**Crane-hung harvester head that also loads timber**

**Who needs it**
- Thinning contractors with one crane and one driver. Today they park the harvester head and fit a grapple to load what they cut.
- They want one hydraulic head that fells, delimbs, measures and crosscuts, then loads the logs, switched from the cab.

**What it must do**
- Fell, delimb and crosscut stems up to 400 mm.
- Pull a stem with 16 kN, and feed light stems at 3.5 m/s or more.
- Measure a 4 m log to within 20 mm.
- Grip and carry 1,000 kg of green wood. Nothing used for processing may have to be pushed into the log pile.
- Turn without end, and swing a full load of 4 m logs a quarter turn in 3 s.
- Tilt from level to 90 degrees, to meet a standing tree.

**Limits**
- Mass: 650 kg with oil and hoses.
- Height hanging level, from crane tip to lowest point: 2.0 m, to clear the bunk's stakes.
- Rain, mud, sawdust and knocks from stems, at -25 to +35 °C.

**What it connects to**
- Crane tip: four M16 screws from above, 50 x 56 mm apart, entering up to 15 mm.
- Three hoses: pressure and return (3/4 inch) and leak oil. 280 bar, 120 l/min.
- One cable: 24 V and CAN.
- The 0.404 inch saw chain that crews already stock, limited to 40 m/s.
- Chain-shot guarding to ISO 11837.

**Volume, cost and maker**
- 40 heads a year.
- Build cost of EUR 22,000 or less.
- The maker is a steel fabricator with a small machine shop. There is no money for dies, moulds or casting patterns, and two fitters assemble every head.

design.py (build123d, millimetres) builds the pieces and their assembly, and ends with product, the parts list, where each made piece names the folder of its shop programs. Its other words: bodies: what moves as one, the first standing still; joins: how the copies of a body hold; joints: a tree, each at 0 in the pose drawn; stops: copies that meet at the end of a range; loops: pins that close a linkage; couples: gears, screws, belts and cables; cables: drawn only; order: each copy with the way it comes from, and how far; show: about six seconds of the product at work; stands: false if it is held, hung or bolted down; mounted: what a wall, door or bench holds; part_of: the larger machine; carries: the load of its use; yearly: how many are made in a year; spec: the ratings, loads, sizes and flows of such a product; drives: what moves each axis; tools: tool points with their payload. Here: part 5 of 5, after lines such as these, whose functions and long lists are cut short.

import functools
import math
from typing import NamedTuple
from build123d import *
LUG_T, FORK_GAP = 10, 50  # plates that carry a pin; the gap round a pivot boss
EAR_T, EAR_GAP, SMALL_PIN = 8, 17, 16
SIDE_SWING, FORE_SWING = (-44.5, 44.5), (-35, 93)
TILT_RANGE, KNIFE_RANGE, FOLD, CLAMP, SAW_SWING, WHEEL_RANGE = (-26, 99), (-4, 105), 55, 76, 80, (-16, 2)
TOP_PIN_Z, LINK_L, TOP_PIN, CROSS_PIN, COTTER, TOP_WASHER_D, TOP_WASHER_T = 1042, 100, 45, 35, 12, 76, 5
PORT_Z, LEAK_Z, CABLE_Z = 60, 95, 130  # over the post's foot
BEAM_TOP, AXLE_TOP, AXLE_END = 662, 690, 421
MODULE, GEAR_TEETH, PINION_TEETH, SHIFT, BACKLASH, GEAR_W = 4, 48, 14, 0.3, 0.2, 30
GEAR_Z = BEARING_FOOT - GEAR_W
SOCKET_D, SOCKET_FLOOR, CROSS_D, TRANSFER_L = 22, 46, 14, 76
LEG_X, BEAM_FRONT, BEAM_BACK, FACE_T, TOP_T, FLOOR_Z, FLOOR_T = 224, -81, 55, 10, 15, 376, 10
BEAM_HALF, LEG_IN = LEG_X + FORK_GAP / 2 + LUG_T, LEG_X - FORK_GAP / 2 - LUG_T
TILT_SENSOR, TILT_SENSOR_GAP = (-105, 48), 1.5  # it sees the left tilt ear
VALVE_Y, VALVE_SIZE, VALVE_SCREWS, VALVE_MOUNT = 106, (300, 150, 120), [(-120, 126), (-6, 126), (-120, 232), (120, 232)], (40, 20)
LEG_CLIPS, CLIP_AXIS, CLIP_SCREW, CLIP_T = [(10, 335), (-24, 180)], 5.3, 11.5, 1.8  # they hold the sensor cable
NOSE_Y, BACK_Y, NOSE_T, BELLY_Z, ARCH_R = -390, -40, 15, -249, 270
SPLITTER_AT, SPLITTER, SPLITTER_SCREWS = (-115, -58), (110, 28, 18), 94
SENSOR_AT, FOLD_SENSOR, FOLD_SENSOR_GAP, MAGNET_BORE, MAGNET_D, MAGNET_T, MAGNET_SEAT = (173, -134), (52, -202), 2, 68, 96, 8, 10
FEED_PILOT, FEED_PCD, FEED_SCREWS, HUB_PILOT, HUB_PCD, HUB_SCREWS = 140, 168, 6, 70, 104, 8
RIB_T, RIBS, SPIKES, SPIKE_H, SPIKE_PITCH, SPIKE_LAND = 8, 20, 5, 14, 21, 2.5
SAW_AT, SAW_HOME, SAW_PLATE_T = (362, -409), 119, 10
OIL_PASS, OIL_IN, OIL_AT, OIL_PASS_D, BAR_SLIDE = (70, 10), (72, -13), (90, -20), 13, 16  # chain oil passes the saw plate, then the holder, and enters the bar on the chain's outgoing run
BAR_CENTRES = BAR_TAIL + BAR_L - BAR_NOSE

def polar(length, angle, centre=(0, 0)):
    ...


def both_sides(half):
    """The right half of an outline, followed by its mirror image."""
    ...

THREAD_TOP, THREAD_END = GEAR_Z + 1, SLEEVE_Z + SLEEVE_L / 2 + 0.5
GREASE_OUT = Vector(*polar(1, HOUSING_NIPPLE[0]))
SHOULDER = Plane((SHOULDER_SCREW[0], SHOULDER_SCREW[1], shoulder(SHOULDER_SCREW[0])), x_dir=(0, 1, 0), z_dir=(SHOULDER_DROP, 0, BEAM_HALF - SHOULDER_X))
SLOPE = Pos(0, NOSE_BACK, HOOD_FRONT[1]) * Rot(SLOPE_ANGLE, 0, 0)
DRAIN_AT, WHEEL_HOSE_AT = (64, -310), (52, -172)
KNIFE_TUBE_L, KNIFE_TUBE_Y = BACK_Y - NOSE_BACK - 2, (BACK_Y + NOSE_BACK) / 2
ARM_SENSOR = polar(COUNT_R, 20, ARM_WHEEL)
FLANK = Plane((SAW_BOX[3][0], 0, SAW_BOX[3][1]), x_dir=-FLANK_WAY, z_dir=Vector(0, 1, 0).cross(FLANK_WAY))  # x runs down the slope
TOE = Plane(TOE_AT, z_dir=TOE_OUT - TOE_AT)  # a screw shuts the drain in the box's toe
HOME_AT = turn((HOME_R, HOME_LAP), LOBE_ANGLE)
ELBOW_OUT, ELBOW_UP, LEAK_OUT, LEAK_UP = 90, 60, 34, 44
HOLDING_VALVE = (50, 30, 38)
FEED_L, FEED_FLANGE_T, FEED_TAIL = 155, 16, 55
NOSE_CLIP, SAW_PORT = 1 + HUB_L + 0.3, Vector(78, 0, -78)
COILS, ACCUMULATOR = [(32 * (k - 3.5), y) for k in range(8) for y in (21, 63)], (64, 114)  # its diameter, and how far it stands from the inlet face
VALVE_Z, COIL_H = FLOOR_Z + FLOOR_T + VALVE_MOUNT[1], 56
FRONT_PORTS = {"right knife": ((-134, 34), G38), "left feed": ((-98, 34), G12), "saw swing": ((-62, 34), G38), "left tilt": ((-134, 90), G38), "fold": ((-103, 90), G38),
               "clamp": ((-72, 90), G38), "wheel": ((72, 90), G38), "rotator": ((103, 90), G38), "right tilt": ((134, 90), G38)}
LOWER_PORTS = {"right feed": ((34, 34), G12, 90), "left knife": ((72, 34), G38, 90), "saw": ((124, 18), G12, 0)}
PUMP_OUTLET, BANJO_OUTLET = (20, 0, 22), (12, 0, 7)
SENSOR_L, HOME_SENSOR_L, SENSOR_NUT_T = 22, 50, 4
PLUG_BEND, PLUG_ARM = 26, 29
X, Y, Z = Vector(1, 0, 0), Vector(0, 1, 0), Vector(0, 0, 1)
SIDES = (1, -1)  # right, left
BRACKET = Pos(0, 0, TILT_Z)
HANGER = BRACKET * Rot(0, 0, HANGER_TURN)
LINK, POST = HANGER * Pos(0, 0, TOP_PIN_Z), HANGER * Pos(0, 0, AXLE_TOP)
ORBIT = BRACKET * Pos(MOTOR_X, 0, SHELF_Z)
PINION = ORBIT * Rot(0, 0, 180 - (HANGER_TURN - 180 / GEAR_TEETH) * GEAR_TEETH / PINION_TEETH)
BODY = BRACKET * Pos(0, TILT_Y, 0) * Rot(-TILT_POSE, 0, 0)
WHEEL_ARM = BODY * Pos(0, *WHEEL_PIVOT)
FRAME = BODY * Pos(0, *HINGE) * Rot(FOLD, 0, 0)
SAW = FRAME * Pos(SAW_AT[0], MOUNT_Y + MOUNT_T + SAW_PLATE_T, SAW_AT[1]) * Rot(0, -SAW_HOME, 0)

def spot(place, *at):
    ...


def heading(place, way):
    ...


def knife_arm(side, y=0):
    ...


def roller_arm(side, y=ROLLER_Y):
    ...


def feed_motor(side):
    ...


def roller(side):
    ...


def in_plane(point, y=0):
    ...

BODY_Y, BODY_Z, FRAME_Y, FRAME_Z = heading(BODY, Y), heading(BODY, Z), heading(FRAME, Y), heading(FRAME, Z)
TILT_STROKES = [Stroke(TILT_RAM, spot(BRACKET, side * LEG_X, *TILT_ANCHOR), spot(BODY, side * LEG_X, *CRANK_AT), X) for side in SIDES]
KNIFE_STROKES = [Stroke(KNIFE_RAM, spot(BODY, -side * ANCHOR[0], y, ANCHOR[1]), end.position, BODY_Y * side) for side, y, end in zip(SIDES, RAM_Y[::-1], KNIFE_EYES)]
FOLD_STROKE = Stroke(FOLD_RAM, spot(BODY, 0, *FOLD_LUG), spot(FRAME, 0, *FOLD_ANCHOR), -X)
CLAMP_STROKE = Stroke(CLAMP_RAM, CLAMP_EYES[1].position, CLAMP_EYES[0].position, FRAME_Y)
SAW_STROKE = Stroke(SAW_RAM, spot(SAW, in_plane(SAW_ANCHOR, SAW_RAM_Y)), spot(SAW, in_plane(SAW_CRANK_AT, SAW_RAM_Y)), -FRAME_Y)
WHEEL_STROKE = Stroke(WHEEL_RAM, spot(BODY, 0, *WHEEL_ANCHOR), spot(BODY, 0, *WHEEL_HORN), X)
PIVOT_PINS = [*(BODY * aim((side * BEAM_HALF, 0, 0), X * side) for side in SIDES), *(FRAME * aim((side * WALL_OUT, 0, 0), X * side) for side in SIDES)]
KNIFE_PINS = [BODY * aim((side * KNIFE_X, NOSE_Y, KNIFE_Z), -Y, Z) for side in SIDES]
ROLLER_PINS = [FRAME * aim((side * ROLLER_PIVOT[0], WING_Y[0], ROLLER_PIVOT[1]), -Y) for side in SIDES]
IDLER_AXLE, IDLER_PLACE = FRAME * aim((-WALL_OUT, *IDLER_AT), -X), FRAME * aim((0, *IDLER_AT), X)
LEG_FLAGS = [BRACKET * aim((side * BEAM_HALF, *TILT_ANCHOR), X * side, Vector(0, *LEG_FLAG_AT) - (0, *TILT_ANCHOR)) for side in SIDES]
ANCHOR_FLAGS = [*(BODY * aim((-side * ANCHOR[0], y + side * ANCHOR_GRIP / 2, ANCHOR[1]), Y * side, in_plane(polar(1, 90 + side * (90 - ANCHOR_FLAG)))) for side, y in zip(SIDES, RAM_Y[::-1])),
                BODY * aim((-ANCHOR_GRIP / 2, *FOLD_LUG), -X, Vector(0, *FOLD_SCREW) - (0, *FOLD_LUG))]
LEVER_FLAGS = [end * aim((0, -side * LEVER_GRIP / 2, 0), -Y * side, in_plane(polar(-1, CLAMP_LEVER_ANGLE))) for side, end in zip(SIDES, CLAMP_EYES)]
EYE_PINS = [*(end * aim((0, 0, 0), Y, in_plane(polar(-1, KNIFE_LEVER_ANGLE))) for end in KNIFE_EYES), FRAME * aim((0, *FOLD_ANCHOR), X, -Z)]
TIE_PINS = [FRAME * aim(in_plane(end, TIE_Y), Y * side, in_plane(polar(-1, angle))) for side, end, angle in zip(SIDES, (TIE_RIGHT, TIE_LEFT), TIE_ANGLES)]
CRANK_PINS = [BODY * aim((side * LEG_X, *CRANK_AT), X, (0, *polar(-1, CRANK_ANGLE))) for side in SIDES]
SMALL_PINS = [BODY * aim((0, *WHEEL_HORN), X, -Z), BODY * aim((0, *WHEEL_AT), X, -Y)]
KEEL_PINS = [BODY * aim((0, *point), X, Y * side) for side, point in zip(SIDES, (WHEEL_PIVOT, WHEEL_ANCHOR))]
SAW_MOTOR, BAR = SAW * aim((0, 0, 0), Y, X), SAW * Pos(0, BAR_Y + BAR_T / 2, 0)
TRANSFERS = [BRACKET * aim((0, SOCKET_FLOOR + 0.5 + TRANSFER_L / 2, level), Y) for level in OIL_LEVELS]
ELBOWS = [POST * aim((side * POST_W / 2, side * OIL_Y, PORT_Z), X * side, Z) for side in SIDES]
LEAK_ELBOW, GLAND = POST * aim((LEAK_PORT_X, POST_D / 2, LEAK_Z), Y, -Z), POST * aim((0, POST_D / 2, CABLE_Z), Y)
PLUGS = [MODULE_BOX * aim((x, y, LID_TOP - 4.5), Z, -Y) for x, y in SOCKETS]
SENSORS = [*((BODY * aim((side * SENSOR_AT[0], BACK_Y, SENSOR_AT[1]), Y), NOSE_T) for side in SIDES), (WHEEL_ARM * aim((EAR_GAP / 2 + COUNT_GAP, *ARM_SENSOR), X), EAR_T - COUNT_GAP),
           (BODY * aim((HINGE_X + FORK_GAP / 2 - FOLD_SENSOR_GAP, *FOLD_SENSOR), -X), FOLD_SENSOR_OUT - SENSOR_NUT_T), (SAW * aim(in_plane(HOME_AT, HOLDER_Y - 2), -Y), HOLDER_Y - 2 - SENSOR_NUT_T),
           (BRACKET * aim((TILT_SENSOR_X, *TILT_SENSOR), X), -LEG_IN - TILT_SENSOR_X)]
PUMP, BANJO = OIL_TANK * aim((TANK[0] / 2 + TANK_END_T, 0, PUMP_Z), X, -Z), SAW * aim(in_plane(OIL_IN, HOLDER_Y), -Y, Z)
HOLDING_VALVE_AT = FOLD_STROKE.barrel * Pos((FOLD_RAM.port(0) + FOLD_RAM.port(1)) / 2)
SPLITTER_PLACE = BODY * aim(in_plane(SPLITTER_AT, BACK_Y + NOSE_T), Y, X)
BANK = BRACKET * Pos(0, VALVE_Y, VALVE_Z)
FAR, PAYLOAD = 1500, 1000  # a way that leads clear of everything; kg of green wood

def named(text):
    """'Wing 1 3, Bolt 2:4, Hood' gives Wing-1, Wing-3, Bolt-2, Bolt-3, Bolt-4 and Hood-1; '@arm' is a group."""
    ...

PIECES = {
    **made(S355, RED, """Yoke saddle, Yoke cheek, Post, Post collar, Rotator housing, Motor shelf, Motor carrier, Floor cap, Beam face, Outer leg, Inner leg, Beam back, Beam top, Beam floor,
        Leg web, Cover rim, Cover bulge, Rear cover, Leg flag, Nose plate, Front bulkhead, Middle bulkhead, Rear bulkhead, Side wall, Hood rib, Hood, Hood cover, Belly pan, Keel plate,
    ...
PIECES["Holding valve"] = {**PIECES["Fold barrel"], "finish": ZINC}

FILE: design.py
for plate, places in {"Rear plate": [((x, 0, z), (x, NOSE_T, z)) for x, z in both_sides([SENSOR_AT])], "Wheel arm": [((0, *ARM_SENSOR), (EAR_T, *ARM_SENSOR))],
                      "Hinge lug": [((0, *FOLD_SENSOR), (EAR_T, *FOLD_SENSOR))], "Inner leg": [((0, *TILT_SENSOR), (LUG_T, *TILT_SENSOR))],
                      "Saw plate": [(in_plane(HOME_AT), in_plane(HOME_AT, -SAW_PLATE_T))]}.items():
    PIECES[plate]["threads"] = [{"male": False, "d": 12, "pitch": 1, "from": start, "to": end} for start, end in places]

ARMS = {"right": (1, "1", "1:2"), "left": (-1, "2", "3:4")}  # side, the number of its single copies, and of its pairs
RIB_RUNS, FEED_RUNS, HUB_RUNS = ({"right": f"1:{count}", "left": f"{count + 1}:{2 * count}"} for count in (RIBS, FEED_SCREWS, HUB_SCREWS))
BODIES = {
    "yoke": "Yoke saddle, Yoke cheek 1:2, Top pin, Top lock, Top washer, Tab washer M40, Nut M40, Grease nipple 1",
    "link": "Cross link, Top bush 1:2, Cross bush 1:2",
    "axle": """Cross pin, Cotter, Cotter flag, Cotter screw, Post, Post collar, Collar screw 1:8, Hose elbow 1:2, Leak elbow, Cable gland, Port ring 1:2, Leak ring, Axle, Bearing cone 1:2,
        Cone spacer, Rotator gear, Gear key, Axle washer, Axle nut, Sleeve clip, Slip ring rotor, Cotter washer, Collar dowel 1:2""",
    "bracket": """Beam face, Outer leg 1:2, Inner leg 1:2, Beam back 1:2, Beam top, Beam floor, Leg web 1:2, Rotator housing, Housing bolt 1:6, Bearing cup 1:2, Shaft seal, Swivel sleeve,
        Swivel seal 1:4, Transfer tube 1:3, Tube ring 1:6, Backup ring 1:6, Motor shelf, Motor carrier, Carrier screw 1:3, Rotator motor, Motor bolt 1:2, Motor nut 1:2, Slip ring, Floor cap, Cap screw 1:4,
        Ring screw 1:2, Cover rim, Cover bulge, Rear cover, Beam screw 1:8, Blanking screw 1:5, Buffer 1:2, Valve bank, Valve screw 1:4, Module box, Control board, Module gasket, Module lid, Board screw 1:4,
        Lid screw 1:10, Box screw 1:4, Panel socket 1:4, Cable plug 1:4, Leg flag 1:2, Leg pin 1:2, Flag screw 1:2, Pivot pin 1:2, Nut M25 1:2, Grease nipple 2 3 16, P-clip band 1:2, P-clip liner 1:2,
        Clip washer 1:2, Clip screw 1:2, Pivot lock 1:2, Tab washer M25 1:2, Seal cover, Seal screw 1:8, Carrier shim, Bank spacer 1:2, Bank screw 1:2, Valve mount 1:4,
        Tilt sensor, Sensor nut 6""",
    "pinion": "Rotator shaft, Rotator pinion, Pinion key, End washer 1, End screw 1",
    "body": """Nose plate, Rear plate, Front bulkhead, Middle bulkhead, Rear bulkhead, Side wall 1:2, Hood, Hood cover, Hood screw 1:4, Belly pan, Keel plate 1:2, Keel skid, Fixed knife,
        Knife rib 1:2, Lock ring 1:2, Lashing keeper 1:2, Lashing ring 1:2, Tilt ear 1:4, Hinge lug 1:4, Fold lug 1:2, Anchor boss 1:6, Pivot boss 1:4, Pivot bush 1:8, Anchor flag 1:3,
        Anchor pin 1:3, Flag screw 3:5, Knife pin 1:2, Nut M35 1:2, Crank pin 1:2, Crank clip 1:2, Keel pin 1:2, Small clip 3:4, Angle sensor 1:2, Fold sensor, Sensor nut 1 2 4, Sensor splitter,
        Splitter screw 1:2, Grease nipple 9:11, Hood rib 1:2, Weld nut 1:4, Pivot shim 1:8, Tab washer M35 1:2, Pin stop 6:7 10:11""",
    "right knife": "Knife tube 1, Arm bush 1:2, Single blade, Single web 1:2, Single back, Tine throat 1, Knife lever 1:2, Magnet ring 1, Eye pin 1, Eye clip 1, Pin stop 1, Grease nipple 14",
    "left knife": "Knife tube 2, Arm bush 3:4, Double blade 1:2, Double web 1:4, Double back 1:2, Tine throat 2:3, Knife lever 3:4, Magnet ring 2, Eye pin 2, Eye clip 2, Pin stop 2, Grease nipple 15",
    "wheel arm": "Wheel arm 1:2, Wheel boss, Wheel bush 1:2, Small pin 1:2, Small clip 1:2, Pin stop 8:9, Length sensor, Sensor nut 3",
    "wheel": "Measuring wheel, Needle bearing, Pole ring",
    "frame": """Frame belly, Frame wall 1:4, Front wing 1:2, Rear wing 1:2, Frame bulkhead, Frame lug 1:2, Frame back, Box front, Box flank, Toe plate, Box roof, Box floor, Saw wall, Guard standoff 1:4,
        Saw guard, Guard screw 1:4, Cover lug 1:3, Flank cover, Hatch screw 1:3, Oil tank, Tank end, Tank outlet, Filler neck, Filler plug, Oil pump, Idler axle, Pivot pin 3:4, Nut M25 3:5,
        Roller pin 1:2, Nut M35 3:4, Eye pin 3, Eye clip 3, Pin stop 3, Saw plate, Saw screw 1:4, Saw motor, Saw motor screw 1:4, Saw stud 1, Small clip 5, Holder clip, Home sensor, Sensor nut 5,
        Grease nipple 4:8, Stop block 1:2, Hose grommet 1:2, Tube grommet, Frame brace, Fork brace 1:2, Wing gusset 1:2, Pivot lock 3:4, Lock ring 3:4, Tab washer M25 3:5,
        Tab washer M35 3:4, Home stop, Blanking screw 6:7""",
    "idler": "Idler, Idler bearing 1:2",
    "right arm": "Arm bush 5:6, Lever flag 1, Lever pin 1, Flag screw 6, Tie pin 1, Eye clip 4, Pin stop 4, Grease nipple 12, Roller tube 1, Arm cheek 1:2, Motor plate 1, Arm guard 1, Clamp lever 1:2, "
                 f"Tie lever 1:2, Feed motor 1, Feed bolt {FEED_RUNS['right']}",
    "left arm": "Arm bush 7:8, Lever flag 2, Lever pin 2, Flag screw 7, Tie pin 2, Eye clip 5, Pin stop 5, Grease nipple 13, Roller tube 2, Arm cheek 3:4, Motor plate 2, Arm guard 2, Clamp lever 3:4, "
                f"Tie lever 3:4, Feed motor 2, Feed bolt {FEED_RUNS['left']}",
    **{f"{hand} roller": f"Feed shaft {one}, Roller drum {one}, Roller disc {one}, Roller rib {RIB_RUNS[hand]}, Hub bolt {HUB_RUNS[hand]}" for hand, (_, one, _) in ARMS.items()},
    "tie link": "Tie link, Tie bush 1:2",
    "bar": "Bar holder, Holder hub, Holder bush, Saw stud 2, Small clip 6, Bar seat, Bar clamp, Bar screw 1:2, Weld nut 5:6, Oil banjo, Tension dog, Tension lug, Tension screw, Saw bar, Saw chain",
    "sprocket": "Saw shaft, Sprocket, Sprocket key, Chain catcher, End screw 2",
    "nose wheel": "Nose wheel",
}
# each cylinder: its pieces' name and number, the body at its base, the body at its rod's eye, and its place
CYLINDERS = {"right tilt": ("Tilt", 1, "bracket", "body", TILT_STROKES[0]), "left tilt": ("Tilt", 2, "bracket", "body", TILT_STROKES[1]),
             "right knife": ("Knife", 1, "body", "right knife", KNIFE_STROKES[0]), "left knife": ("Knife", 2, "body", "left knife", KNIFE_STROKES[1]),
             "fold": ("Fold", 1, "body", "frame", FOLD_STROKE), "clamp": ("Clamp", 1, "left arm", "right arm", CLAMP_STROKE),
             "saw": ("Saw", 1, "frame", "bar", SAW_STROKE), "wheel": ("Wheel", 1, "body", "wheel arm", WHEEL_STROKE)}
for use, (name, number, *_) in CYLINDERS.items():
    BODIES.update({f"{use} barrel": f"{name} barrel {number}", f"{use} rod": f"{name} rod {number}, {name} eye {number}"})
BODIES["fold barrel"] += ", Holding valve"

WELDS = {
    "Yoke saddle": "Yoke cheek 1:2", "Post": "Post collar", "Cotter": "Cotter flag", "Motor shelf": "Motor carrier", "Cover rim": "Cover bulge",
    "Beam face": "Outer leg 1:2, Inner leg 1:2, Beam top, Beam floor", "Beam top": "Inner leg 1:2, Beam back 1:2", "Beam floor": "Inner leg 1:2",
    "Top lock": "Yoke cheek 2",
    **{f"{plate} {k}": f"Outer leg {k}, Inner leg {k}" for plate in ("Beam back", "Leg web") for k in (1, 2)},
    **{f"{pin} pin {k}": f"{pin} flag {k}" for pin, count in (("Leg", 2), ("Anchor", 3), ("Lever", 2)) for k in range(1, count + 1)},
    "Belly pan": "Nose plate, Rear plate, Front bulkhead, Middle bulkhead, Rear bulkhead, Keel plate 1:2, Hood rib 1:2", "Keel skid": "Keel plate 1:2",
    "Nose plate": "Keel plate 1:2, Side wall 1:2, Hood rib 1:2, Fixed knife, Knife rib 1:2, Lock ring 1:2, Lashing keeper 1:2", "Fixed knife": "Knife rib 1:2",
    "Hood": "Nose plate, Rear plate, Front bulkhead, Middle bulkhead, Rear bulkhead, Side wall 1:2, Hood rib 1:2, Tilt ear 1:4, Fold lug 1:2, Weld nut 1:4",
    "Rear plate": "Keel plate 1:2, Tilt ear 1:4, Hinge lug 1:4",
    "Rear bulkhead": "Anchor boss 1", "Middle bulkhead": "Anchor boss 2 4", "Front bulkhead": "Anchor boss 3, Side wall 1:2, Hood rib 1:2", "Fold lug 1": "Anchor boss 6", "Fold lug 2": "Anchor boss 5",
    "Pivot boss 1": "Tilt ear 1:2", "Pivot boss 2": "Tilt ear 3:4", "Pivot boss 3": "Hinge lug 1:2", "Pivot boss 4": "Hinge lug 3:4",
    "Knife tube 1": "Single web 1:2, Knife lever 1:2", "Knife tube 2": "Double web 1:4, Knife lever 3:4",
    **{strip: "Single web 1:2" for strip in ("Single blade", "Single back", "Tine throat 1")},
    **{strip: f"Double web {2 * k - 1} {2 * k}" for k in (1, 2) for strip in (f"Double blade {k}", f"Double back {k}", f"Tine throat {k + 1}")},
    "Wheel boss": "Wheel arm 1:2",
    **{f"Pivot lock {k}": plate for k, plate in enumerate(("Outer leg 1", "Outer leg 2", "Frame wall 1", "Frame wall 4"), 1)},
    **{f"Pin stop {k}": plate for k, plate in enumerate(("Knife lever 1", "Knife lever 4", "Frame lug 1", "Tie lever 1", "Tie lever 4", "Tilt ear 1", "Tilt ear 3", "Wheel arm 1", "Wheel arm 1",
                                                        "Keel plate 1", "Keel plate 1"), 1)},
    "Frame brace": "Frame belly, Frame wall 2:3", "Fork brace 1": "Frame belly, Frame wall 1:2", "Fork brace 2": "Frame belly, Frame wall 3:4",
    "Wing gusset 1": "Front wing 1, Frame wall 1", "Wing gusset 2": "Front wing 2, Frame wall 4", "Front wing 1": "Lock ring 3", "Front wing 2": "Lock ring 4",
    "Frame belly": "Frame wall 1:4, Front wing 1:2, Rear wing 1:2, Frame bulkhead, Stop block 1:2", "Frame wall 1": "Front wing 1, Rear wing 1", "Frame wall 4": "Front wing 2, Rear wing 2",
    "Frame bulkhead": "Frame wall 2:3, Frame lug 1:2, Frame back", "Box front": "Frame wall 1:4, Box flank, Box roof, Box floor, Oil tank",
    "Saw wall": "Box flank, Box roof, Box floor, Guard standoff 1:4, Cover lug 1:2", "Oil tank": "Tank end, Tank outlet, Filler neck",
    "Box roof": "Frame back", "Toe plate": "Frame belly, Frame wall 1, Box flank, Box floor, Cover lug 3",
    **{f"Roller tube {one}": f"Arm cheek {pair}, Clamp lever {pair}, Tie lever {pair}" for _, one, pair in ARMS.values()},
    **{f"Motor plate {one}": f"Arm cheek {pair}" for _, one, pair in ARMS.values()},
    **{f"Arm guard {one}": f"Arm cheek {pair}, Motor plate {one}" for _, one, pair in ARMS.values()},
    **{f"Roller drum {one}": f"Roller disc {one}, Roller rib {RIB_RUNS[hand]}" for hand, (_, one, _) in ARMS.items()},
    "Saw plate": "Saw stud 1, Home stop", "Bar holder": "Holder hub, Saw stud 2, Tension lug, Weld nut 5:6",
    **{f"{name} rod {number}": f"{name} eye {number}" for name, number, *_ in CYLINDERS.values()},
}
PRESSED = {
    "Cross link": "Top bush 1:2, Cross bush 1:2", "Rotator housing": "Bearing cup 1:2, Shaft seal", "Axle": "Bearing cone 1, Collar dowel 1:2",
    **{f"Pivot boss {k}": f"Pivot bush {2 * k - 1} {2 * k}" for k in range(1, 5)},
    "Knife tube 1": "Arm bush 1:2", "Knife tube 2": "Arm bush 3:4", "Roller tube 1": "Arm bush 5:6", "Roller tube 2": "Arm bush 7:8", "Holder hub": "Holder bush",
    "Wheel boss": "Wheel bush 1:2", "Measuring wheel": "Needle bearing", "Idler": "Idler bearing 1:2", "Tie link": "Tie bush 1:2",
}
GLUED = {**{f"Knife tube {k}": f"Magnet ring {k}" for k in (1, 2)}, "Measuring wheel": "Pole ring"}
CLIPPED = {**{f"Eye pin {k}": f"Eye clip {k}" for k in (1, 2, 3)}, **{f"{kind} pin {k}": f"{kind} clip {k}" for kind in ("Crank", "Small") for k in (1, 2)},
           "Tie pin 1": "Eye clip 4", "Tie pin 2": "Eye clip 5", "Keel pin 1": "Small clip 3", "Keel pin 2": "Small clip 4", "Saw stud 1": "Small clip 5", "Saw stud 2": "Small clip 6",
           "Saw motor": "Holder clip", "Axle": "Sleeve clip"}


def hinge(name, on, moves, place, axis, span=None, **more):
    return {"name": name, "type": "hinge", "on": on, "moves": moves, "at": place.position, "axis": axis, **({"range": span} if span else {}), **more}


JOINTS = [
    hinge("side swing", "yoke", "link", LINK, heading(HANGER, Y), SIDE_SWING, holds_by="load"),
    hinge("fore swing", "link", "axle", LINK * Pos(0, 0, -LINK_L), heading(HANGER, X), FORE_SWING, holds_by="load"),
    hinge("rotate", "axle", "bracket", POST, Z),
    hinge("pinion", "bracket", "pinion", ORBIT, Z),
    hinge("tilt", "bracket", "body", BODY, -X, TILT_RANGE, after={"fold": FOLD}),
    *(hinge(f"{hand} knife", "body", f"{hand} knife", knife_arm(side, KNIFE_TUBE_Y), BODY_Y * side, KNIFE_RANGE) for hand, (side, *_) in ARMS.items()),
    hinge("wheel arm", "body", "wheel arm", WHEEL_ARM, X, WHEEL_RANGE),
    hinge("measuring wheel", "wheel arm", "wheel", SMALL_PINS[1], X),
    hinge("fold", "body", "frame", FRAME, -X, (0, FOLD)),
    hinge("idler", "frame", "idler", IDLER_PLACE, X),
    hinge("roller clamp", "frame", "right arm", roller_arm(1), -FRAME_Y, (0, CLAMP)),
    hinge("left roller arm", "frame", "left arm", roller_arm(-1), FRAME_Y),
    hinge("tie link", "right arm", "tie link", TIE_PINS[0], FRAME_Y),
    *(hinge(f"{hand} feed", f"{hand} arm", f"{hand} roller", roller(side), X) for hand, (side, *_) in ARMS.items()),
    hinge("saw swing", "frame", "bar", SAW, -FRAME_Y, (0, SAW_SWING)),
    hinge("saw chain", "frame", "sprocket", SAW, -FRAME_Y),
    hinge("nose wheel", "bar", "nose wheel", BAR * Pos(BAR_CENTRES, 0, 0), -FRAME_Y),
    *(hinge(f"{use} barrel", base, f"{use} barrel", stroke.barrel, stroke.pin) for use, (_, _, base, _, stroke) in CYLINDERS.items()),
    *({"name": f"{use} rod", "type": "slide", "on": f"{use} barrel", "moves": f"{use} rod", "at": stroke.tip, "axis": heading(stroke.barrel, X),
       "range": (-stroke.out, stroke.ram.stroke - stroke.out)} for use, (*_, stroke) in CYLINDERS.items()),
]


def drive(joint, pieces, rated, peak, speed):
    """Closed spools and load-holding valves are the brake."""
    return {"joint": joint, "by": named(pieces), "rated": rated, "peak": peak, "speed": speed, "brake": True}

DRIVES = [
    drive("rotate", "Rotator motor, Rotator shaft", 950, 1200, 180),  # relief at 200 bar, rated at 160
    drive("tilt", "Tilt barrel 1, Tilt rod 1", 5500, 6200, 70),
    # Full pressure grips and lifts; while the rollers feed, the knives are held at 70 bar, 1,000 N m, so that the stem slides through them
    *(drive(f"{hand} knife", f"Knife barrel {one}, Knife rod {one}", 3500, 3900, 105) for hand, (_, one, _) in ARMS.items()),
    drive("wheel arm", "Wheel barrel, Wheel rod", 600, 680, 30),  # in work it rides on 40 bar from the bank's accumulator: 550 N on the stem, over 55 mm of travel
    drive("fold", "Fold barrel, Fold rod", 2400, 2900, 40),  # relief at 120 bar, rated at 100; the holding valve and the stop blocks take the feed force
    drive("roller clamp", "Clamp barrel, Clamp rod", 4400, 4900, 76),  # on each arm
    *(drive(f"{hand} feed", f"Feed motor {one}, Feed shaft {one}", 1350, 1500, 1760) for hand, (_, one, _) in ARMS.items()),
    drive("saw swing", "Saw barrel, Saw rod", 140, 160, 90),  # behind a reducing valve in the bank, 85 bar and 100 at most: 350 N in the cut
    drive("saw chain", "Saw motor, Saw shaft", 50, 56, 54000),
]


def put(text, way=None, travel=FAR):
    return {"put": named(text), **({"from": way.normalized(), "travel": travel} if way else {})}


def via(text, *moves):
    return {"put": named(text), "path": moves}


def group(name, *steps):
    return {"group": name, "steps": steps}


def unit(use):
    name, number = CYLINDERS[use][:2]
    return f"{name} barrel {number}, {name} rod {number}, {name} eye {number}"


def clip_pin(kind, number, pin, clip=None):
    """A pin goes in along its axis until its head's flat lies at the stop, and takes its circlip."""
    way = heading(pin, Z)
    return [put(f"{kind} pin {number}", way, 80), put(clip or f"{kind} clip {number}", -way, 10)]


def flag_steps(kind, number, flag, screw, nipple=None):
    """A pin is welded to its flag, pushed in and screwed down."""
    way, name = heading(flag, Z), f"{kind.lower()} pin {'abc'[number - 1]}"
    return [group(name, put(f"{kind} pin {number}"), put(f"{kind} flag {number}", way), *([put(f"Grease nipple {nipple}", way)] if nipple else [])),
            put(f"@{name}", way, 100), put(f"Flag screw {screw}", way, 30)]


def nut_steps(name, pin, nut, nipple=None, side=None):
    """A pin takes its tab washer and its nut; where there is no room behind them, they are brought in from that side."""
    way = heading(pin, Z)
    locks = [via(piece, -way * 15, side * FAR) if side else put(piece, -way, 20) for piece in (nut.replace("Nut", "Tab washer"), nut)]
    return [put(name, way, 400), *locks, *([put(f"Grease nipple {nipple}", way, 20)] if nipple else [])]


def knife_steps(hand, tines):
    side, one, pair = ARMS[hand]
    steps = [put(f"Knife tube {one}"), put(f"Knife lever {pair}", BODY_Y), put(f"Pin stop {one}", BODY_Y * side)]
    for tine, webs, strips, way in tines:
        steps += [put(webs, way), put(f"Tine throat {tine}", -X * side), put(strips, way)]
    return [group(f"{hand} knife", *steps, *(put(f"Arm bush {number}", BODY_Y * way) for number, way in zip(pair.split(":"), SIDES)), put(f"Magnet ring {one}", BODY_Y),
                  put(f"Grease nipple {13 + int(one)}", X * side), put(unit(f"{hand} knife"), BODY_Z), *clip_pin("Eye", int(one), EYE_PINS[int(one) - 1])),
            via(f"@{hand} knife", -BODY_Z * 5, X * side * FAR), *nut_steps(f"Knife pin {one}", KNIFE_PINS[int(one) - 1], f"Nut M35 {one}"), *flag_steps("Anchor", int(one), ANCHOR_FLAGS[int(one) - 1], 2 + int(one), 8 + int(one))]


def roller_arm_steps(hand):
    side, one, pair = ARMS[hand]
    inward, cheeks = -X * side, pair.split(":")
    return [group(f"{hand} roller", put(f"Roller drum {one}"), put(f"Roller disc {one}", inward), put(f"Roller rib {RIB_RUNS[hand]}", inward)),
            group(f"{hand} arm", put(f"Roller tube {one}"), put(f"Clamp lever {pair}", -FRAME_Y), put(f"Tie lever {pair}", FRAME_Y), put(f"Pin stop {3 + int(one)}", -heading(TIE_PINS[int(one) - 1], X)),
                  *(put(f"Arm cheek {number}", FRAME_Y * side * way) for number, way in zip(cheeks, SIDES)), put(f"Motor plate {one}", inward), put(f"Arm guard {one}", -inward),
                  *(put(f"Arm bush {4 + int(number)}", FRAME_Y * side * way) for number, way in zip(cheeks, SIDES)), put(f"Feed motor {one}, Feed shaft {one}", inward),
                  put(f"Feed bolt {FEED_RUNS[hand]}", inward), put(f"@{hand} roller", inward), put(f"Hub bolt {HUB_RUNS[hand]}", inward)),
            via(f"@{hand} arm", -inward * 30, -FRAME_Z * FAR), *nut_steps(f"Roller pin {one}", ROLLER_PINS[int(one) - 1], f"Nut M35 {2 + int(one)}", 5 + int(one), -inward)]


HANGER_X, HANGER_Y, SLOPE_UP, BAR_X = heading(HANGER, X), heading(HANGER, Y), heading(BODY * SLOPE, Z), heading(SAW, X)
FLANK_DOWN, FLANK_OUT = heading(FRAME * FLANK.location, X), heading(FRAME * FLANK.location, Z)
ORDER = [
    # front body
    put("Belly pan"), put("Keel plate 1:2", -BODY_Z), put("Keel skid", -BODY_Z), put("Front bulkhead, Middle bulkhead, Rear bulkhead", BODY_Z), put("Hood rib 1:2", BODY_Z),
    group("hood", put("Hood"), put("Weld nut 1:4", -SLOPE_UP)), put("Nose plate", -BODY_Y), put("Rear plate", BODY_Y),
    put("Anchor boss 1:2, Side wall 2", -X), put("Anchor boss 3:4, Side wall 1", X), put("@hood", BODY_Z), put("Fold lug 1:2, Tilt ear 1:4", BODY_Z), put("Anchor boss 5:6", BODY_Z),
    put("Pin stop 6:7", BODY_Z), put("Pin stop 10:11", X), put("Hinge lug 1:4", BODY_Y), put("Pivot boss 1 3", X), put("Pivot boss 2 4", -X), put("Fixed knife, Lock ring 1:2", -BODY_Y), put("Knife rib 1:2", -BODY_Y),
    put("Lashing ring 1, Lashing keeper 1", -BODY_Y), put("Lashing ring 2, Lashing keeper 2", -BODY_Y), put("Pivot bush 1:2 5:6", X), put("Pivot bush 3:4 7:8", -X),
    # measuring unit and knife arms
    group("wheel", put("Measuring wheel"), put("Needle bearing", X), put("Pole ring", X)),
    group("measuring unit", put("Wheel boss"), put("Wheel arm 1", X), put("Wheel arm 2", -X), put("Pin stop 8:9", X), put("Wheel bush 1", X), put("Wheel bush 2", -X), put("@wheel", BODY_Y), *clip_pin("Small", 2, SMALL_PINS[1]),
          put(unit("wheel"), -BODY_Y), *clip_pin("Small", 1, SMALL_PINS[0]), put("Length sensor", X), put("Sensor nut 3", X)),
    put("@measuring unit", BODY_Y), *clip_pin("Keel", 1, KEEL_PINS[0], "Small clip 3"), *clip_pin("Keel", 2, KEEL_PINS[1], "Small clip 4"),
    *knife_steps("right", [(1, "Single web 1:2", "Single blade, Single back", -BODY_Y)]),
    *knife_steps("left", [(2, "Double web 1:2", "Double blade 1, Double back 1", -BODY_Y), (3, "Double web 3:4", "Double blade 2, Double back 2", BODY_Y)]),
    put("Angle sensor 1:2", BODY_Y), put("Sensor nut 1:2", BODY_Y), put("Fold sensor", X), put("Sensor nut 4", X), put("Sensor splitter", BODY_Y), put("Splitter screw 1:2", BODY_Y),
    put("Hood cover", SLOPE_UP), put("Hood screw 1:4", SLOPE_UP),
    # folding frame
    group("tank", put("Oil tank"), put("Tank end", -X), put("Tank outlet", X), put("Filler neck", FRAME_Z)),
    group("saw wall", put("Saw wall"), put("Cover lug 1:2", -FRAME_Y), put("Guard standoff 1:4", FRAME_Y)),
    group("idler", put("Idler"), put("Idler bearing 1", X), put("Idler bearing 2", -X)),
    group("tie link", put("Tie link"), put("Tie bush 1:2", FRAME_Y)),
    group("saw motor", put("Saw plate"), put("Saw stud 1, Home stop", FRAME_Y), put("Saw motor, Saw shaft", -FRAME_Y), put("Saw motor screw 1:4", FRAME_Y), put("Home sensor", FRAME_Y), put("Sensor nut 5", FRAME_Y),
          put("Tube grommet", FRAME_Y), put("Sprocket key", heading(SAW_MOTOR, X))),
    group("bar holder", put("Bar holder"), put("Holder hub, Saw stud 2, Tension lug, Weld nut 5:6", -FRAME_Y), put("Holder bush", FRAME_Y), put("Oil banjo", -FRAME_Y),
          put("Tension dog", -FRAME_Y), put("Tension screw", BAR_X), put(unit("saw"), -FRAME_Y), put("Small clip 6", -FRAME_Y)),
    group("frame", put("Frame belly"), put("Frame wall 1:4", FRAME_Z), put("Frame bulkhead, Stop block 1:2, Frame brace, Fork brace 1:2", FRAME_Z), put("Frame lug 1:2", FRAME_Z), put("Pin stop 3", FRAME_Z),
          put("Front wing 1, Rear wing 1, Pivot lock 3", X), put("Front wing 2, Rear wing 2, Pivot lock 4", -X), put("Wing gusset 1", X), put("Wing gusset 2", -X), put("Lock ring 3:4", -FRAME_Y),
          put("Box front", FRAME_Y), put("Toe plate", FRAME_Y), put("Cover lug 3", FRAME_Y), put("@tank", FRAME_Y), put("Box floor", FRAME_Y), put("Box flank", FRAME_Y), put("Box roof", FRAME_Z), put("Frame back", FRAME_Z),
          put("@saw wall", FRAME_Y), put("Hose grommet 1:2", -FRAME_Y), via("Oil pump", X * 12, FLANK_DOWN * 200, FLANK_OUT * FAR),
          put("Filler plug", FRAME_Z), put("@idler", -FRAME_Z), put("Idler axle", -X), *(via(piece, X * 20, FLANK_DOWN * 110, FLANK_OUT * FAR) for piece in ("Tab washer M25 5", "Nut M25 5")), put("Grease nipple 8", -X),
          *roller_arm_steps("right"), via("@tie link", FRAME_Z * 12, -X * FAR), *clip_pin("Tie", 1, TIE_PINS[0], "Eye clip 4"), put(unit("clamp"), -X), *flag_steps("Lever", 1, LEVER_FLAGS[0], 6, 12),
          *roller_arm_steps("left"), via("Tie pin 2", -FRAME_Y * 76, (-X - FRAME_Z * 0.3) * FAR), put("Eye clip 5", FRAME_Y, 10),
          *flag_steps("Lever", 2, LEVER_FLAGS[1], 7, 13),
          put("@saw motor", FRAME_Y), put("Saw screw 1:4", FRAME_Y), put("@bar holder", FRAME_Y), put("Small clip 5, Holder clip", FRAME_Y), put("Sprocket", FRAME_Y),
          put("Bar seat", FRAME_Y), put("Saw bar, Nose wheel", FRAME_Y), {"put": named("Saw chain"), "in_place": "wound"},
          put("Chain catcher", FRAME_Y), put("End screw 2", FRAME_Y), put("Bar clamp", FRAME_Y), put("Bar screw 1:2", FRAME_Y), put("Saw guard", FRAME_Y), put("Guard screw 1:4", FRAME_Y),
          put("Flank cover", FLANK_OUT), put("Hatch screw 1:3", FLANK_OUT), put("Blanking screw 7", FRAME_Z), put("Blanking screw 6", heading(FRAME * TOE.location, Z)),
          put(unit("fold") + ", Holding valve", -FRAME_Y), via("Eye pin 3", X * 56, -FRAME_Y * FAR), put("Eye clip 3", -X, 10)),
    put("@frame", BODY_Y), put("Pivot shim 5:8", heading(BODY, (0, *polar(1, 108)))), *nut_steps("Pivot pin 3", PIVOT_PINS[2], "Nut M25 3", 4), *nut_steps("Pivot pin 4", PIVOT_PINS[3], "Nut M25 4", 5),
    *flag_steps("Anchor", 3, ANCHOR_FLAGS[2], 5, 11),
    put(unit("right tilt"), Z), *clip_pin("Crank", 1, CRANK_PINS[0]), put(unit("left tilt"), Z), *clip_pin("Crank", 2, CRANK_PINS[1]),
    # tilt bracket and rotator
    group("lid", put("Module lid"), put("Panel socket 1:4", X)),
    group("module", put("Module box"), put("Control board", X), put("Board screw 1:4", X), put("Module gasket", X), put("@lid", X), put("Lid screw 1:10", X), put("Cable plug 1:4", X)),
    group("spindle", put("Rotator housing"), put("Bearing cup 1", Z), put("Bearing cup 2", -Z), put("Bearing cone 1", Z), put("Shaft seal", Z), put("Axle", Z), put("Cone spacer", -Z), put("Bearing cone 2", -Z), put("Gear key", HANGER_X),
          put("Seal cover", Z), put("Seal screw 1:8", Z), put("Collar dowel 1:2", Z)),
    group("sleeve", put("Swivel sleeve"), put("Swivel seal 1:2", Z), put("Swivel seal 3:4", -Z)),
    group("rotator drive", put("Motor shelf"), put("Motor carrier", X), put("Rotator motor, Rotator shaft", -Z), put("Motor bolt 1:2", Z), *(via(f"Motor nut {number}", -Z * 17, Y * side * 50) for number, side in zip((1, 2), SIDES)), put("Pinion key", heading(PINION, X)),
          put("Rotator pinion", Z), put("End washer 1", Z), put("End screw 1", Z)),
    *(group(f"tube {'abc'[k]}", put(f"Transfer tube {k + 1}"), *(put(f"{kind} ring {2 * k + number}", Y * side) for number, side in zip((1, 2), SIDES) for kind in ("Backup", "Tube"))) for k in range(3)),
    group("front cover", put("Cover rim"), put("Cover bulge", -Y)),
    group("bank", put("Valve bank"), put("Valve mount 1:4", -Z)),
    group("bracket", put("Beam face"), put("Outer leg 1:2, Inner leg 1:2", Y), put("Beam floor, Leg web 1:2", Y), put("Beam top", Z), put("Beam back 1:2", Y), put("Pivot lock 1", X), put("Pivot lock 2", -X),
          put("@module", Y), put("Box screw 1:4", X, 40),
          put("@spindle", Z), put("Housing bolt 1:6", Z), put("Grease nipple 16", GREASE_OUT), via("Rotator gear", -Z * (GEAR_Z - FLOOR_Z - FLOOR_T - 3), Y * FAR),
          via("Axle washer", -Z * (GEAR_Z - THREAD_END + 0.1), -HANGER_X * 1.2, -Z * FAR), put("Axle nut", -Z), put("@sleeve", -Z), put("Sleeve clip", -Z),
          via("@rotator drive", -Z * (GEAR_W + 2), Y * FAR), put("Carrier shim", Y), put("Carrier screw 1:3", X), put("Slip ring, Slip ring rotor", -Z), put("Floor cap", -Z), put("Cap screw 1:4, Ring screw 1:2", -Z),
          put("@tube a, @tube b, @tube c", Y), put("Bank spacer 1:2", Y), put("@bank", Y), put("Bank screw 1:2", Y), put("Valve screw 1:4", -Z),
          put("Blanking screw 3", SHOULDER.z_dir), put("Blanking screw 4", X), put("Blanking screw 5", -X), put("Rear cover", Y), put("@front cover", -Y), put("Beam screw 1:4, Blanking screw 1:2, Buffer 1:2", -Y),
          put("Beam screw 5:8", Y), *(put(f"P-clip band {number}, P-clip liner {number}", X, 30) for number in (1, 2)), put("Clip washer 1:2", X, 30), put("Clip screw 1:2", X, 30)),
    put("@bracket", Z), put("Pivot shim 1:4", -BODY_Y), *nut_steps("Pivot pin 1", PIVOT_PINS[0], "Nut M25 1", 2, Z - Y), *nut_steps("Pivot pin 2", PIVOT_PINS[1], "Nut M25 2", 3, Z - Y),
    *flag_steps("Leg", 1, LEG_FLAGS[0], 1), *flag_steps("Leg", 2, LEG_FLAGS[1], 2), put("Tilt sensor", X, 30), put("Sensor nut 6", X, 30),
    # hanger
    group("post", put("Post"), put("Post collar", -Z)), group("link", put("Cross link"), put("Top bush 1", HANGER_Y), put("Top bush 2", -HANGER_Y), put("Cross bush 1", HANGER_X), put("Cross bush 2", -HANGER_X)),
    group("cotter", put("Cotter"), put("Cotter flag", HANGER_Y)), group("yoke", put("Yoke saddle"), put("Yoke cheek 1:2", -Z), put("Top lock", HANGER_Y)),
    put("Port ring 1:2, Leak ring", Z), put("@post", Z), put("Collar screw 1:8", Z), put("Hose elbow 1", HANGER_X), put("Hose elbow 2", -HANGER_X), put("Leak elbow, Cable gland", HANGER_Y),
    put("@link", Z), put("Cross pin", HANGER_X), put("@cotter", -HANGER_Y), put("Cotter washer", -HANGER_Y), put("Cotter screw", -HANGER_Y), put("@yoke", Z), put("Top pin", HANGER_Y),
    put("Top washer", -HANGER_Y), put("Tab washer M40", -HANGER_Y), put("Nut M40", -HANGER_Y), put("Grease nipple 1", HANGER_Y),
]


def mouth(body, place, point, way=None):
    """Where a cable ends, and the way it leaves there; a hose without one has a swept fitting."""
    return body, spot(place, point), way and heading(place, way)


def cable(d, finish, start, *stretches):
    """From one mouth to another; each stretch between them is a body, the place that its points are measured from, and the points."""
    *stretches, end = stretches
    points = [start[:2], *((body, spot(place, point)) for body, place, *run in stretches for point in run), end[:2]]
    steps = [(b - a).normalized() for (_, a), (_, b) in zip(points, points[1:])]
    ways = [start[2] or steps[0], *((before + after).normalized() for before, after in zip(steps, steps[1:])), -end[2] if end[2] else steps[-1]]
    return {"d": d, "finish": finish, "through": [[*point, way] for point, way in zip(points, ways)]}


def ports(use):
    """A twin hose ends on a cylinder's pair of ports."""
    stroke = CYLINDERS[use][-1]
    return mouth(f"{use} barrel", stroke.barrel, (stroke.ram.port(0) + stroke.ram.port(1)) / 2)


def front_port(use):
    return mouth("bracket", BANK, in_plane(FRONT_PORTS[use][0]))


def lower_port(use):
    return mouth("bracket", BANK, (*LOWER_PORTS[use][0], 0))


def plug(number):
    return mouth("bracket", PLUGS[number], (PLUG_ARM, 0, PLUG_BEND), X)


def coil(number):
    return mouth("bracket", BANK, (*COILS[number], VALVE_SIZE[2] + COIL_H))


def splitter(number):
    return mouth("body", SPLITTER_PLACE, (10 * number - 35, 0, SPLITTER[2]), Z)


def sensor_tail(number, body, length=SENSOR_L):
    return mouth(body, SENSORS[number][0], (0, 0, length), Z)


def feed_port(hand):
    return mouth(f"{hand} arm", feed_motor(ARMS[hand][0]), (0, -FEED_PILOT / 2, -FEED_TAIL / 2))


def clipped_run(number):
    return [(CLIP_AXIS - LEG_IN, LEG_CLIPS[number][0], LEG_CLIPS[number][1] + z) for z in (8, -8)]


def elbow(number):
    return mouth("axle", ELBOWS[number], (ELBOW_UP, 0, ELBOW_OUT), X)


WRAP, HOSE, LEAD_WIRE = "#f5c400 plastic", "black rubber", "black plastic"
# Two bundles hang in loops, which tilting and unfolding take up; their wraps end at the frame's back, and the saw motor's begins under the crossbeam.
SAW_WRAP_START, SAW_WRAP_DOWN, SAW_WRAP_END, SAW_WRAP_IN = (152, -26, 302), Vector(1, -6, -3).normalized(), (86, 202, 130), Vector(-2, 3, -1).normalized()
LEFT_WRAP_END, LEFT_WRAP_IN = (-72, 206, 136), Vector(1, 5, -2).normalized()
FOLD_FORK, LEFT_FORK, RIGHT_FORK, SAW_FORK = (-150, -58, 229), (-101, -67, 41), (63, 26, 38), (236, 397, -74)  # where a twin hose leaves its bundle
KNIFE_BUNDLE, LEFT_BUNDLE, RIGHT_BUNDLE, SAW_BUNDLE = (-164, 17, 402), (-121, 17, 408), (47, 77, 351), (103, 342, 103)  # and where it joins it
TILT_HOSE = [(153, 67, 465), (176, 28, 429), (201, 18, 406), (223, 22, 374), (227, 17, 329)]
# Supply: 24 V 4.5 A at most from the carrier, and CAN, in the red cable; it runs down the post and the axle to the slip ring, and on to socket 1. On the board a 5 A fuse and a
#   diode guard the 24 V rail, and a regulator gives 5 V 0.1 A to the controller and the CAN transceiver.
# Coil rail: 24 V 3.8 A at most, through a shunt and a high-side switch that is open unless a move is ordered. Each coil also has a low-side switch and a diode, so two switches
#   must close to move a spool; current in the shunt that no order explains, from a chafed lead or a shorted switch, opens the rail.
# Drives: coils of 24 V 0.75 A, five at once at most; coils 1 to 8 are on socket 2, and 9 to 16 on socket 3. Rotate, tilt, each knife, fold, roller clamp and feed have a spool with two
#   coils. The saw motor has one, and so has the saw swing, whose valve lies behind a reducing valve and springs to the home side. The feed line's pressure works the series-parallel valve, and lowers
#   the knives' holding pressure to 70 bar. The measuring wheel's ports are fed from the roller clamp's spool through a reducing valve and an accumulator.
# Socket 4 leads to the splitter: 24 V and ground, the two knife angles, the two length channels, the fold, tilt and saw-home switches, and the coil rail and switch of the chain oil pump.
# Interlocks: the rear unit folds up only with the roller arms open and the tilt switch made; while it is raised, the head doesn't tilt below the switch. The rollers feed only with the saw at home.
# Stop: the cab's stop button and door switch cut the 24 V in the red cable; all spools then centre by their springs.
# Oil: 280 bar, return and leak oil pass the post, the axle and the sleeve to the valve bank. Chain oil runs from the tank through the pump, the holder and the seat to the bar.
CABLES = [
    # return, from the crane
    cable(28, HOSE, elbow(0), ("axle", POST, (113, 25, 154), (78, 45, 190), (44, 78, 229)), ("yoke", LINK, (30, 112, -30)), mouth("yoke", LINK, (30, 112, 40))),
    # pressure
    cable(28, HOSE, elbow(1), ("axle", POST, (-113, -11, 157), (-75, 29, 193), (-43, 73, 229)), ("yoke", LINK, (-30, 112, -30)), mouth("yoke", LINK, (-30, 112, 40))),
    # leak oil
    cable(18, HOSE, mouth("axle", LEAK_ELBOW, (-LEAK_UP, 0, LEAK_OUT), -X), ("axle", POST, (-16, 90, 184), (-8, 124, 243)), ("yoke", LINK, (0, 141, -30)),
          mouth("yoke", LINK, (0, 140, 40))),
    # supply and CAN
    cable(10, "red plastic", mouth("yoke", LINK, (-122, 84, 20)), ("yoke", LINK, (-116, 82, -36)), ("axle", POST, (-84, 91, 250), (-51, 131, 179), (-8, 121, 142)),
          mouth("axle", GLAND, (0, 0, 22), Z)),
    # its cores, down the axle to the slip ring
    cable(5, LEAD_WIRE, mouth("axle", GLAND, (0, 0, 22), -Z), ("axle", POST, (0, 27, 131), (0, 3, 125), (0, -2, 105), (0, 0, PORT_Z)),
          mouth("axle", POST, (0, 0, AXLE_END - AXLE_TOP + 10), Z)),
    # right knife, with the fold cylinder's lines
    cable(32, WRAP, front_port("right knife"), ("bracket", BRACKET, KNIFE_BUNDLE, (-163, -30, 344), FOLD_FORK), ("body", BODY, (-137, -49, 50)), ports("right knife")),
    # left feed motor, with the roller clamp's and the saw swing's lines
    cable(42, WRAP, front_port("left feed"), ("bracket", BRACKET, LEFT_BUNDLE, (-113, -45, 359)), ("body", BODY, (-57, -109, 260), (-81, -153, 125), LEFT_FORK),
          mouth("frame", FRAME, LEFT_WRAP_END, -LEFT_WRAP_IN)),
    # right feed motor, with the measuring wheel's lines
    cable(34, WRAP, lower_port("right feed"), ("bracket", BRACKET, RIGHT_BUNDLE, (65, 7, 266)), ("body", BODY, (43, 28, 148), RIGHT_FORK),
          ("frame", FRAME, (147, 97, 100), (250, 47, 58), (269, 24, -4), (232, 39, -98)), feed_port("right")),
    # left knife; it sags, so that it reaches when the head tilts down
    cable(30, WRAP, lower_port("left knife"), ("bracket", BRACKET, (87, 108, 377), (112, -13, 295)), ("body", BODY, (102, 41, 121), (109, 6, 79), (149, -133, 25)), ports("left knife")),
    # saw motor: bare from the bank, wrapped in its loop, and bare again in the saw box
    cable(38, HOSE, lower_port("saw"), ("bracket", BRACKET, (138, 76, 348)), mouth("bracket", BRACKET, SAW_WRAP_START, -SAW_WRAP_DOWN)),
    cable(46, WRAP, mouth("bracket", BRACKET, SAW_WRAP_START, SAW_WRAP_DOWN), ("body", BODY, (169, -81, 211), (173, -83, 118), (152, -7, 56)),
          mouth("frame", FRAME, SAW_WRAP_END, -SAW_WRAP_IN)),
    cable(30, HOSE, mouth("frame", FRAME, SAW_WRAP_END, SAW_WRAP_IN), ("frame", FRAME, (69, 274, 121), SAW_BUNDLE, (166, 389, 55), SAW_FORK), ("frame", SAW, (191, -69, -20)),
          mouth("frame", SAW_MOTOR, SAW_PORT)),
    # fold, roller clamp, saw swing and measuring wheel, from their ports into the bundles
    cable(20, HOSE, front_port("fold"), mouth("bracket", BRACKET, KNIFE_BUNDLE)),
    cable(20, HOSE, front_port("clamp"), mouth("bracket", BRACKET, LEFT_BUNDLE)),
    cable(16, HOSE, front_port("saw swing"), mouth("bracket", BRACKET, LEFT_BUNDLE)),
    cable(16, HOSE, front_port("wheel"), ("bracket", BRACKET, (67, 85, 450), (54, 87, 383)), mouth("bracket", BRACKET, RIGHT_BUNDLE)),
    # fold cylinder
    cable(20, HOSE, mouth("bracket", BRACKET, FOLD_FORK), ("body", BODY, (-134, -2, 125), (-92, -66, 84)),
          mouth("fold barrel", HOLDING_VALVE_AT, (0, HOLDING_VALVE[1] / 2, HOLDING_VALVE[2] / 2))),
    # left feed motor
    cable(30, WRAP, mouth("body", BODY, LEFT_FORK), ("body", BODY, (-133, -12, -8)), ("frame", FRAME, (-196, 46, 81), (-225, 25, 31), (-242, 18, -25), (-243, 45, -95)), feed_port("left")),
    # roller clamp
    cable(20, HOSE, mouth("body", BODY, LEFT_FORK), ("body", BODY, (-80, -14, 5)), ("frame", FRAME, (-67, 87, 106)), ports("clamp")),
    # measuring wheel
    cable(18, HOSE, mouth("body", BODY, RIGHT_FORK),
          ("body", BODY, (58, 29, -24), (53, 27, -105), (51, 3, -151), in_plane(WHEEL_HOSE_AT, BACK_Y), (64, -160, -173), (46, -231, -168)), ports("wheel")),
    # saw swing: across the frame's back to the saw motor's hoses, and from them to its cylinder
    cable(16, HOSE, mouth("frame", FRAME, LEFT_WRAP_END, LEFT_WRAP_IN), ("frame", FRAME, (-47, 260, 120), (14, 307, 110)), mouth("frame", FRAME, SAW_BUNDLE)),
    cable(16, HOSE, mouth("frame", FRAME, SAW_FORK), ("frame", SAW, (298, -48, -34), (258, -1, -11), (237, 11, -3), (217, 15, -4)), ports("saw")),
    # rotator motor
    cable(26, HOSE, front_port("rotator"), mouth("bracket", ORBIT, (0, 48, -68))),
    # tilt cylinders
    *(cable(16, HOSE, front_port(f"{hand} tilt"), ("bracket", BRACKET, *((side * x, y, z) for x, y, z in TILT_HOSE)), ports(f"{hand} tilt")) for hand, (side, *_) in ARMS.items()),
    # slip ring to the module
    cable(6, LEAD_WIRE, plug(0), ("bracket", BRACKET, (-108, 52, 473), (-76, 31, 423), (-44, 11, 405)), mouth("bracket", BRACKET, (-20, 0, FLOOR_Z + 22))),
    # coils 1 to 8
    cable(6, LEAD_WIRE, plug(1), ("bracket", BRACKET, (-124, 55, 543), (-127, 84, 593)), coil(0)),
    # coils 9 to 16
    cable(6, LEAD_WIRE, plug(2), ("bracket", BRACKET, (-111, 71, 569), (-51, 113, 606)), coil(8)),
    # module to the splitter
    cable(6, LEAD_WIRE, plug(3),
          ("bracket", BRACKET, (-138, 67, 562), (-168, 69, 490), (-174, 12, 400), clipped_run(0)[0], clipped_run(0)[1], (-181, -5, 258), clipped_run(1)[0], clipped_run(1)[1], (-178, -28, 110), (-154, -47, 37)),
          ("body", BODY, (-149, 48, -38)), splitter(0)),
    # left knife angle
    cable(5, LEAD_WIRE, splitter(1), ("body", BODY, (-147, 27, -78), (-168, 20, -121)), sensor_tail(1, "body")),
    # right knife angle
    cable(5, LEAD_WIRE, splitter(2), ("body", BODY, (-98, 29, -76), (0, -3, -84), (108, -3, -70), (162, 18, -113)), sensor_tail(0, "body")),
    # length
    cable(5, LEAD_WIRE, splitter(3), ("body", BODY, (-87, 23, -69), (22, 1, -84), (37, 22, -115)), ("wheel arm", WHEEL_ARM, (53, 215, 66)), sensor_tail(2, "wheel arm")),
    # fold switch
    cable(4, LEAD_WIRE, splitter(4), ("body", BODY, (-76, 22, -62), (21, -11, -71), (94, -9, -70), (114, 0, -101), (108, -2, -168)),
          mouth("body", SENSORS[3][0], (0, 0, SENSOR_L))),
    # chain oil pump
    cable(5, LEAD_WIRE, splitter(5), ("body", BODY, (-75, 22, -63), (-15, 41, -72), (26, 59, -54)),
          ("frame", FRAME, (42, 164, 90), (50, 214, 108), (58, 257, 109), (91, 309, 88), (150, 333, 78), (188, 359, 32)), mouth("frame", PUMP, (0, 0, 70), Z)),
    # saw home switch
    cable(5, LEAD_WIRE, splitter(6), ("body", BODY, (-55, 25, -64), (1, 40, -72), (32, 55, -55)),
          ("frame", FRAME, (52, 156, 91), (58, 212, 109), (64, 259, 107), (106, 301, 85), (153, 324, 76), (195, 345, -10), (217, 365, -105)), ("frame", SAW, (242, -75, -7), (160, -62, -50), (90, -58, -76)),
          sensor_tail(4, "frame", HOME_SENSOR_L)),
    # tilt switch
    cable(4, LEAD_WIRE, splitter(7), ("body", BODY, (-84, 30, -40), (-120, 34, 16)), ("bracket", BRACKET, (-160, -102, 40)), sensor_tail(5, "bracket")),
    # chain oil
    cable(6, HOSE, mouth("frame", PUMP, PUMP_OUTLET, X), ("frame", FRAME, (124, 399, -37), (179, 404, -118), (312, 392, -340)),
          ("frame", SAW, in_plane(OIL_PASS, -30)), mouth("frame", SAW, in_plane(OIL_PASS), -Y)),
    # chain oil, from the saw plate to the holder
    cable(6, HOSE, mouth("frame", SAW, in_plane(OIL_PASS), Y), ("frame", SAW, (42, 26, 40), (34, 24, 64)), ("bar", SAW, (49, 17, 80), (72, 22, 60)),
          mouth("bar", BANJO, BANJO_OUTLET, X)),
]

product = {
    "name": "Forestry harvester head with grapple and saw",
    "yearly": 40,
    "pieces": PIECES,
    "bodies": {body: named(text) for body, text in BODIES.items()},
    "joins": [[*named(first), other, kind] for kind, table in (("weld", WELDS), ("press", PRESSED), ("glue", GLUED), ("snap", CLIPPED)) for first, others in table.items() for other in named(others)],
    "joints": JOINTS,
    "loops": [*({"between": [f"{use} rod", end], "at": stroke.tip, "axis": stroke.pin} for use, (*_, end, stroke) in CYLINDERS.items()),
              {"between": ["tie link", "left arm"], "at": TIE_PINS[1].position, "axis": FRAME_Y}],
    "stops": [*({"joint": "side swing", "at": end, "between": named("Cross link, Yoke saddle")} for end in SIDE_SWING),
              *({"joint": "fore swing", "at": end, "between": named("Post, Cross link")} for end in FORE_SWING),
              {"joint": "saw swing", "at": 0, "between": named("Bar holder, Home stop")}],
    "couples": [{"follows": "pinion", "drive": "rotate", "ratio": GEAR_TEETH / PINION_TEETH, "between": named("Rotator pinion, Rotator gear")},
                {"follows": "nose wheel", "drive": "saw chain", "between": named("Nose wheel, Sprocket"), "belt": "Saw chain-1"}],
    "drives": DRIVES,
    "tools": [{"on": "Fixed knife-1", "at": spot(BODY, 0, KNIFE_TUBE_Y, BELLY_Z - 200), "payload_kg": PAYLOAD}],
    "cables": CABLES,
    "order": ORDER,
    "show": [{"move": {"roller clamp": CLAMP, "rotate": 40}, "seconds": 0.8},
             {"move": {"right knife": 60, "left knife": 60}, "seconds": 0.7},
             {"move": {"right knife": 0, "left knife": 0, "fold": FOLD - 1, "rotate": 0}, "seconds": 1.2},
             {"move": {"tilt": 96}, "seconds": 1.2},
             {"move": {"right knife": 55, "left knife": 55, "roller clamp": 40, "wheel arm": -10}, "seconds": 0.8},
             {"move": {"saw swing": SAW_SWING, "saw chain": 1440}, "seconds": 0.8},
             {"move": {"saw swing": 0, "tilt": -6}, "seconds": 1.2},
             {"move": {"right feed": 720, "left feed": 720, "idler": -1730, "measuring wheel": -1250}, "seconds": 1.2}],
    "carries": [{"on": named("Single blade, Double blade 1:2"), "newtons": 10 * PAYLOAD}],
    "spec": {"grams": 570000, "volts": 24,
             "mates": [["Yoke saddle-1", "M16"]],
             "loads": [{"in": copy, "bar": 280} for copy in named("Post, Axle, Swivel sleeve, Transfer tube")],
             "flows": [{"of": "hydraulic oil", "bar": bar, "in": spot(ELBOWS[1 - k], ELBOW_UP - 5, 0, ELBOW_OUT), "out": spot(TRANSFERS[k], 0, 0, TRANSFER_L / 2 - 5), "bore": 10}
                       for k, bar in ((1, 20), (0, 280))]},
    "stands": False,
    "mounted": ["Yoke saddle-1"],
    "part_of": "forestry crane",
}
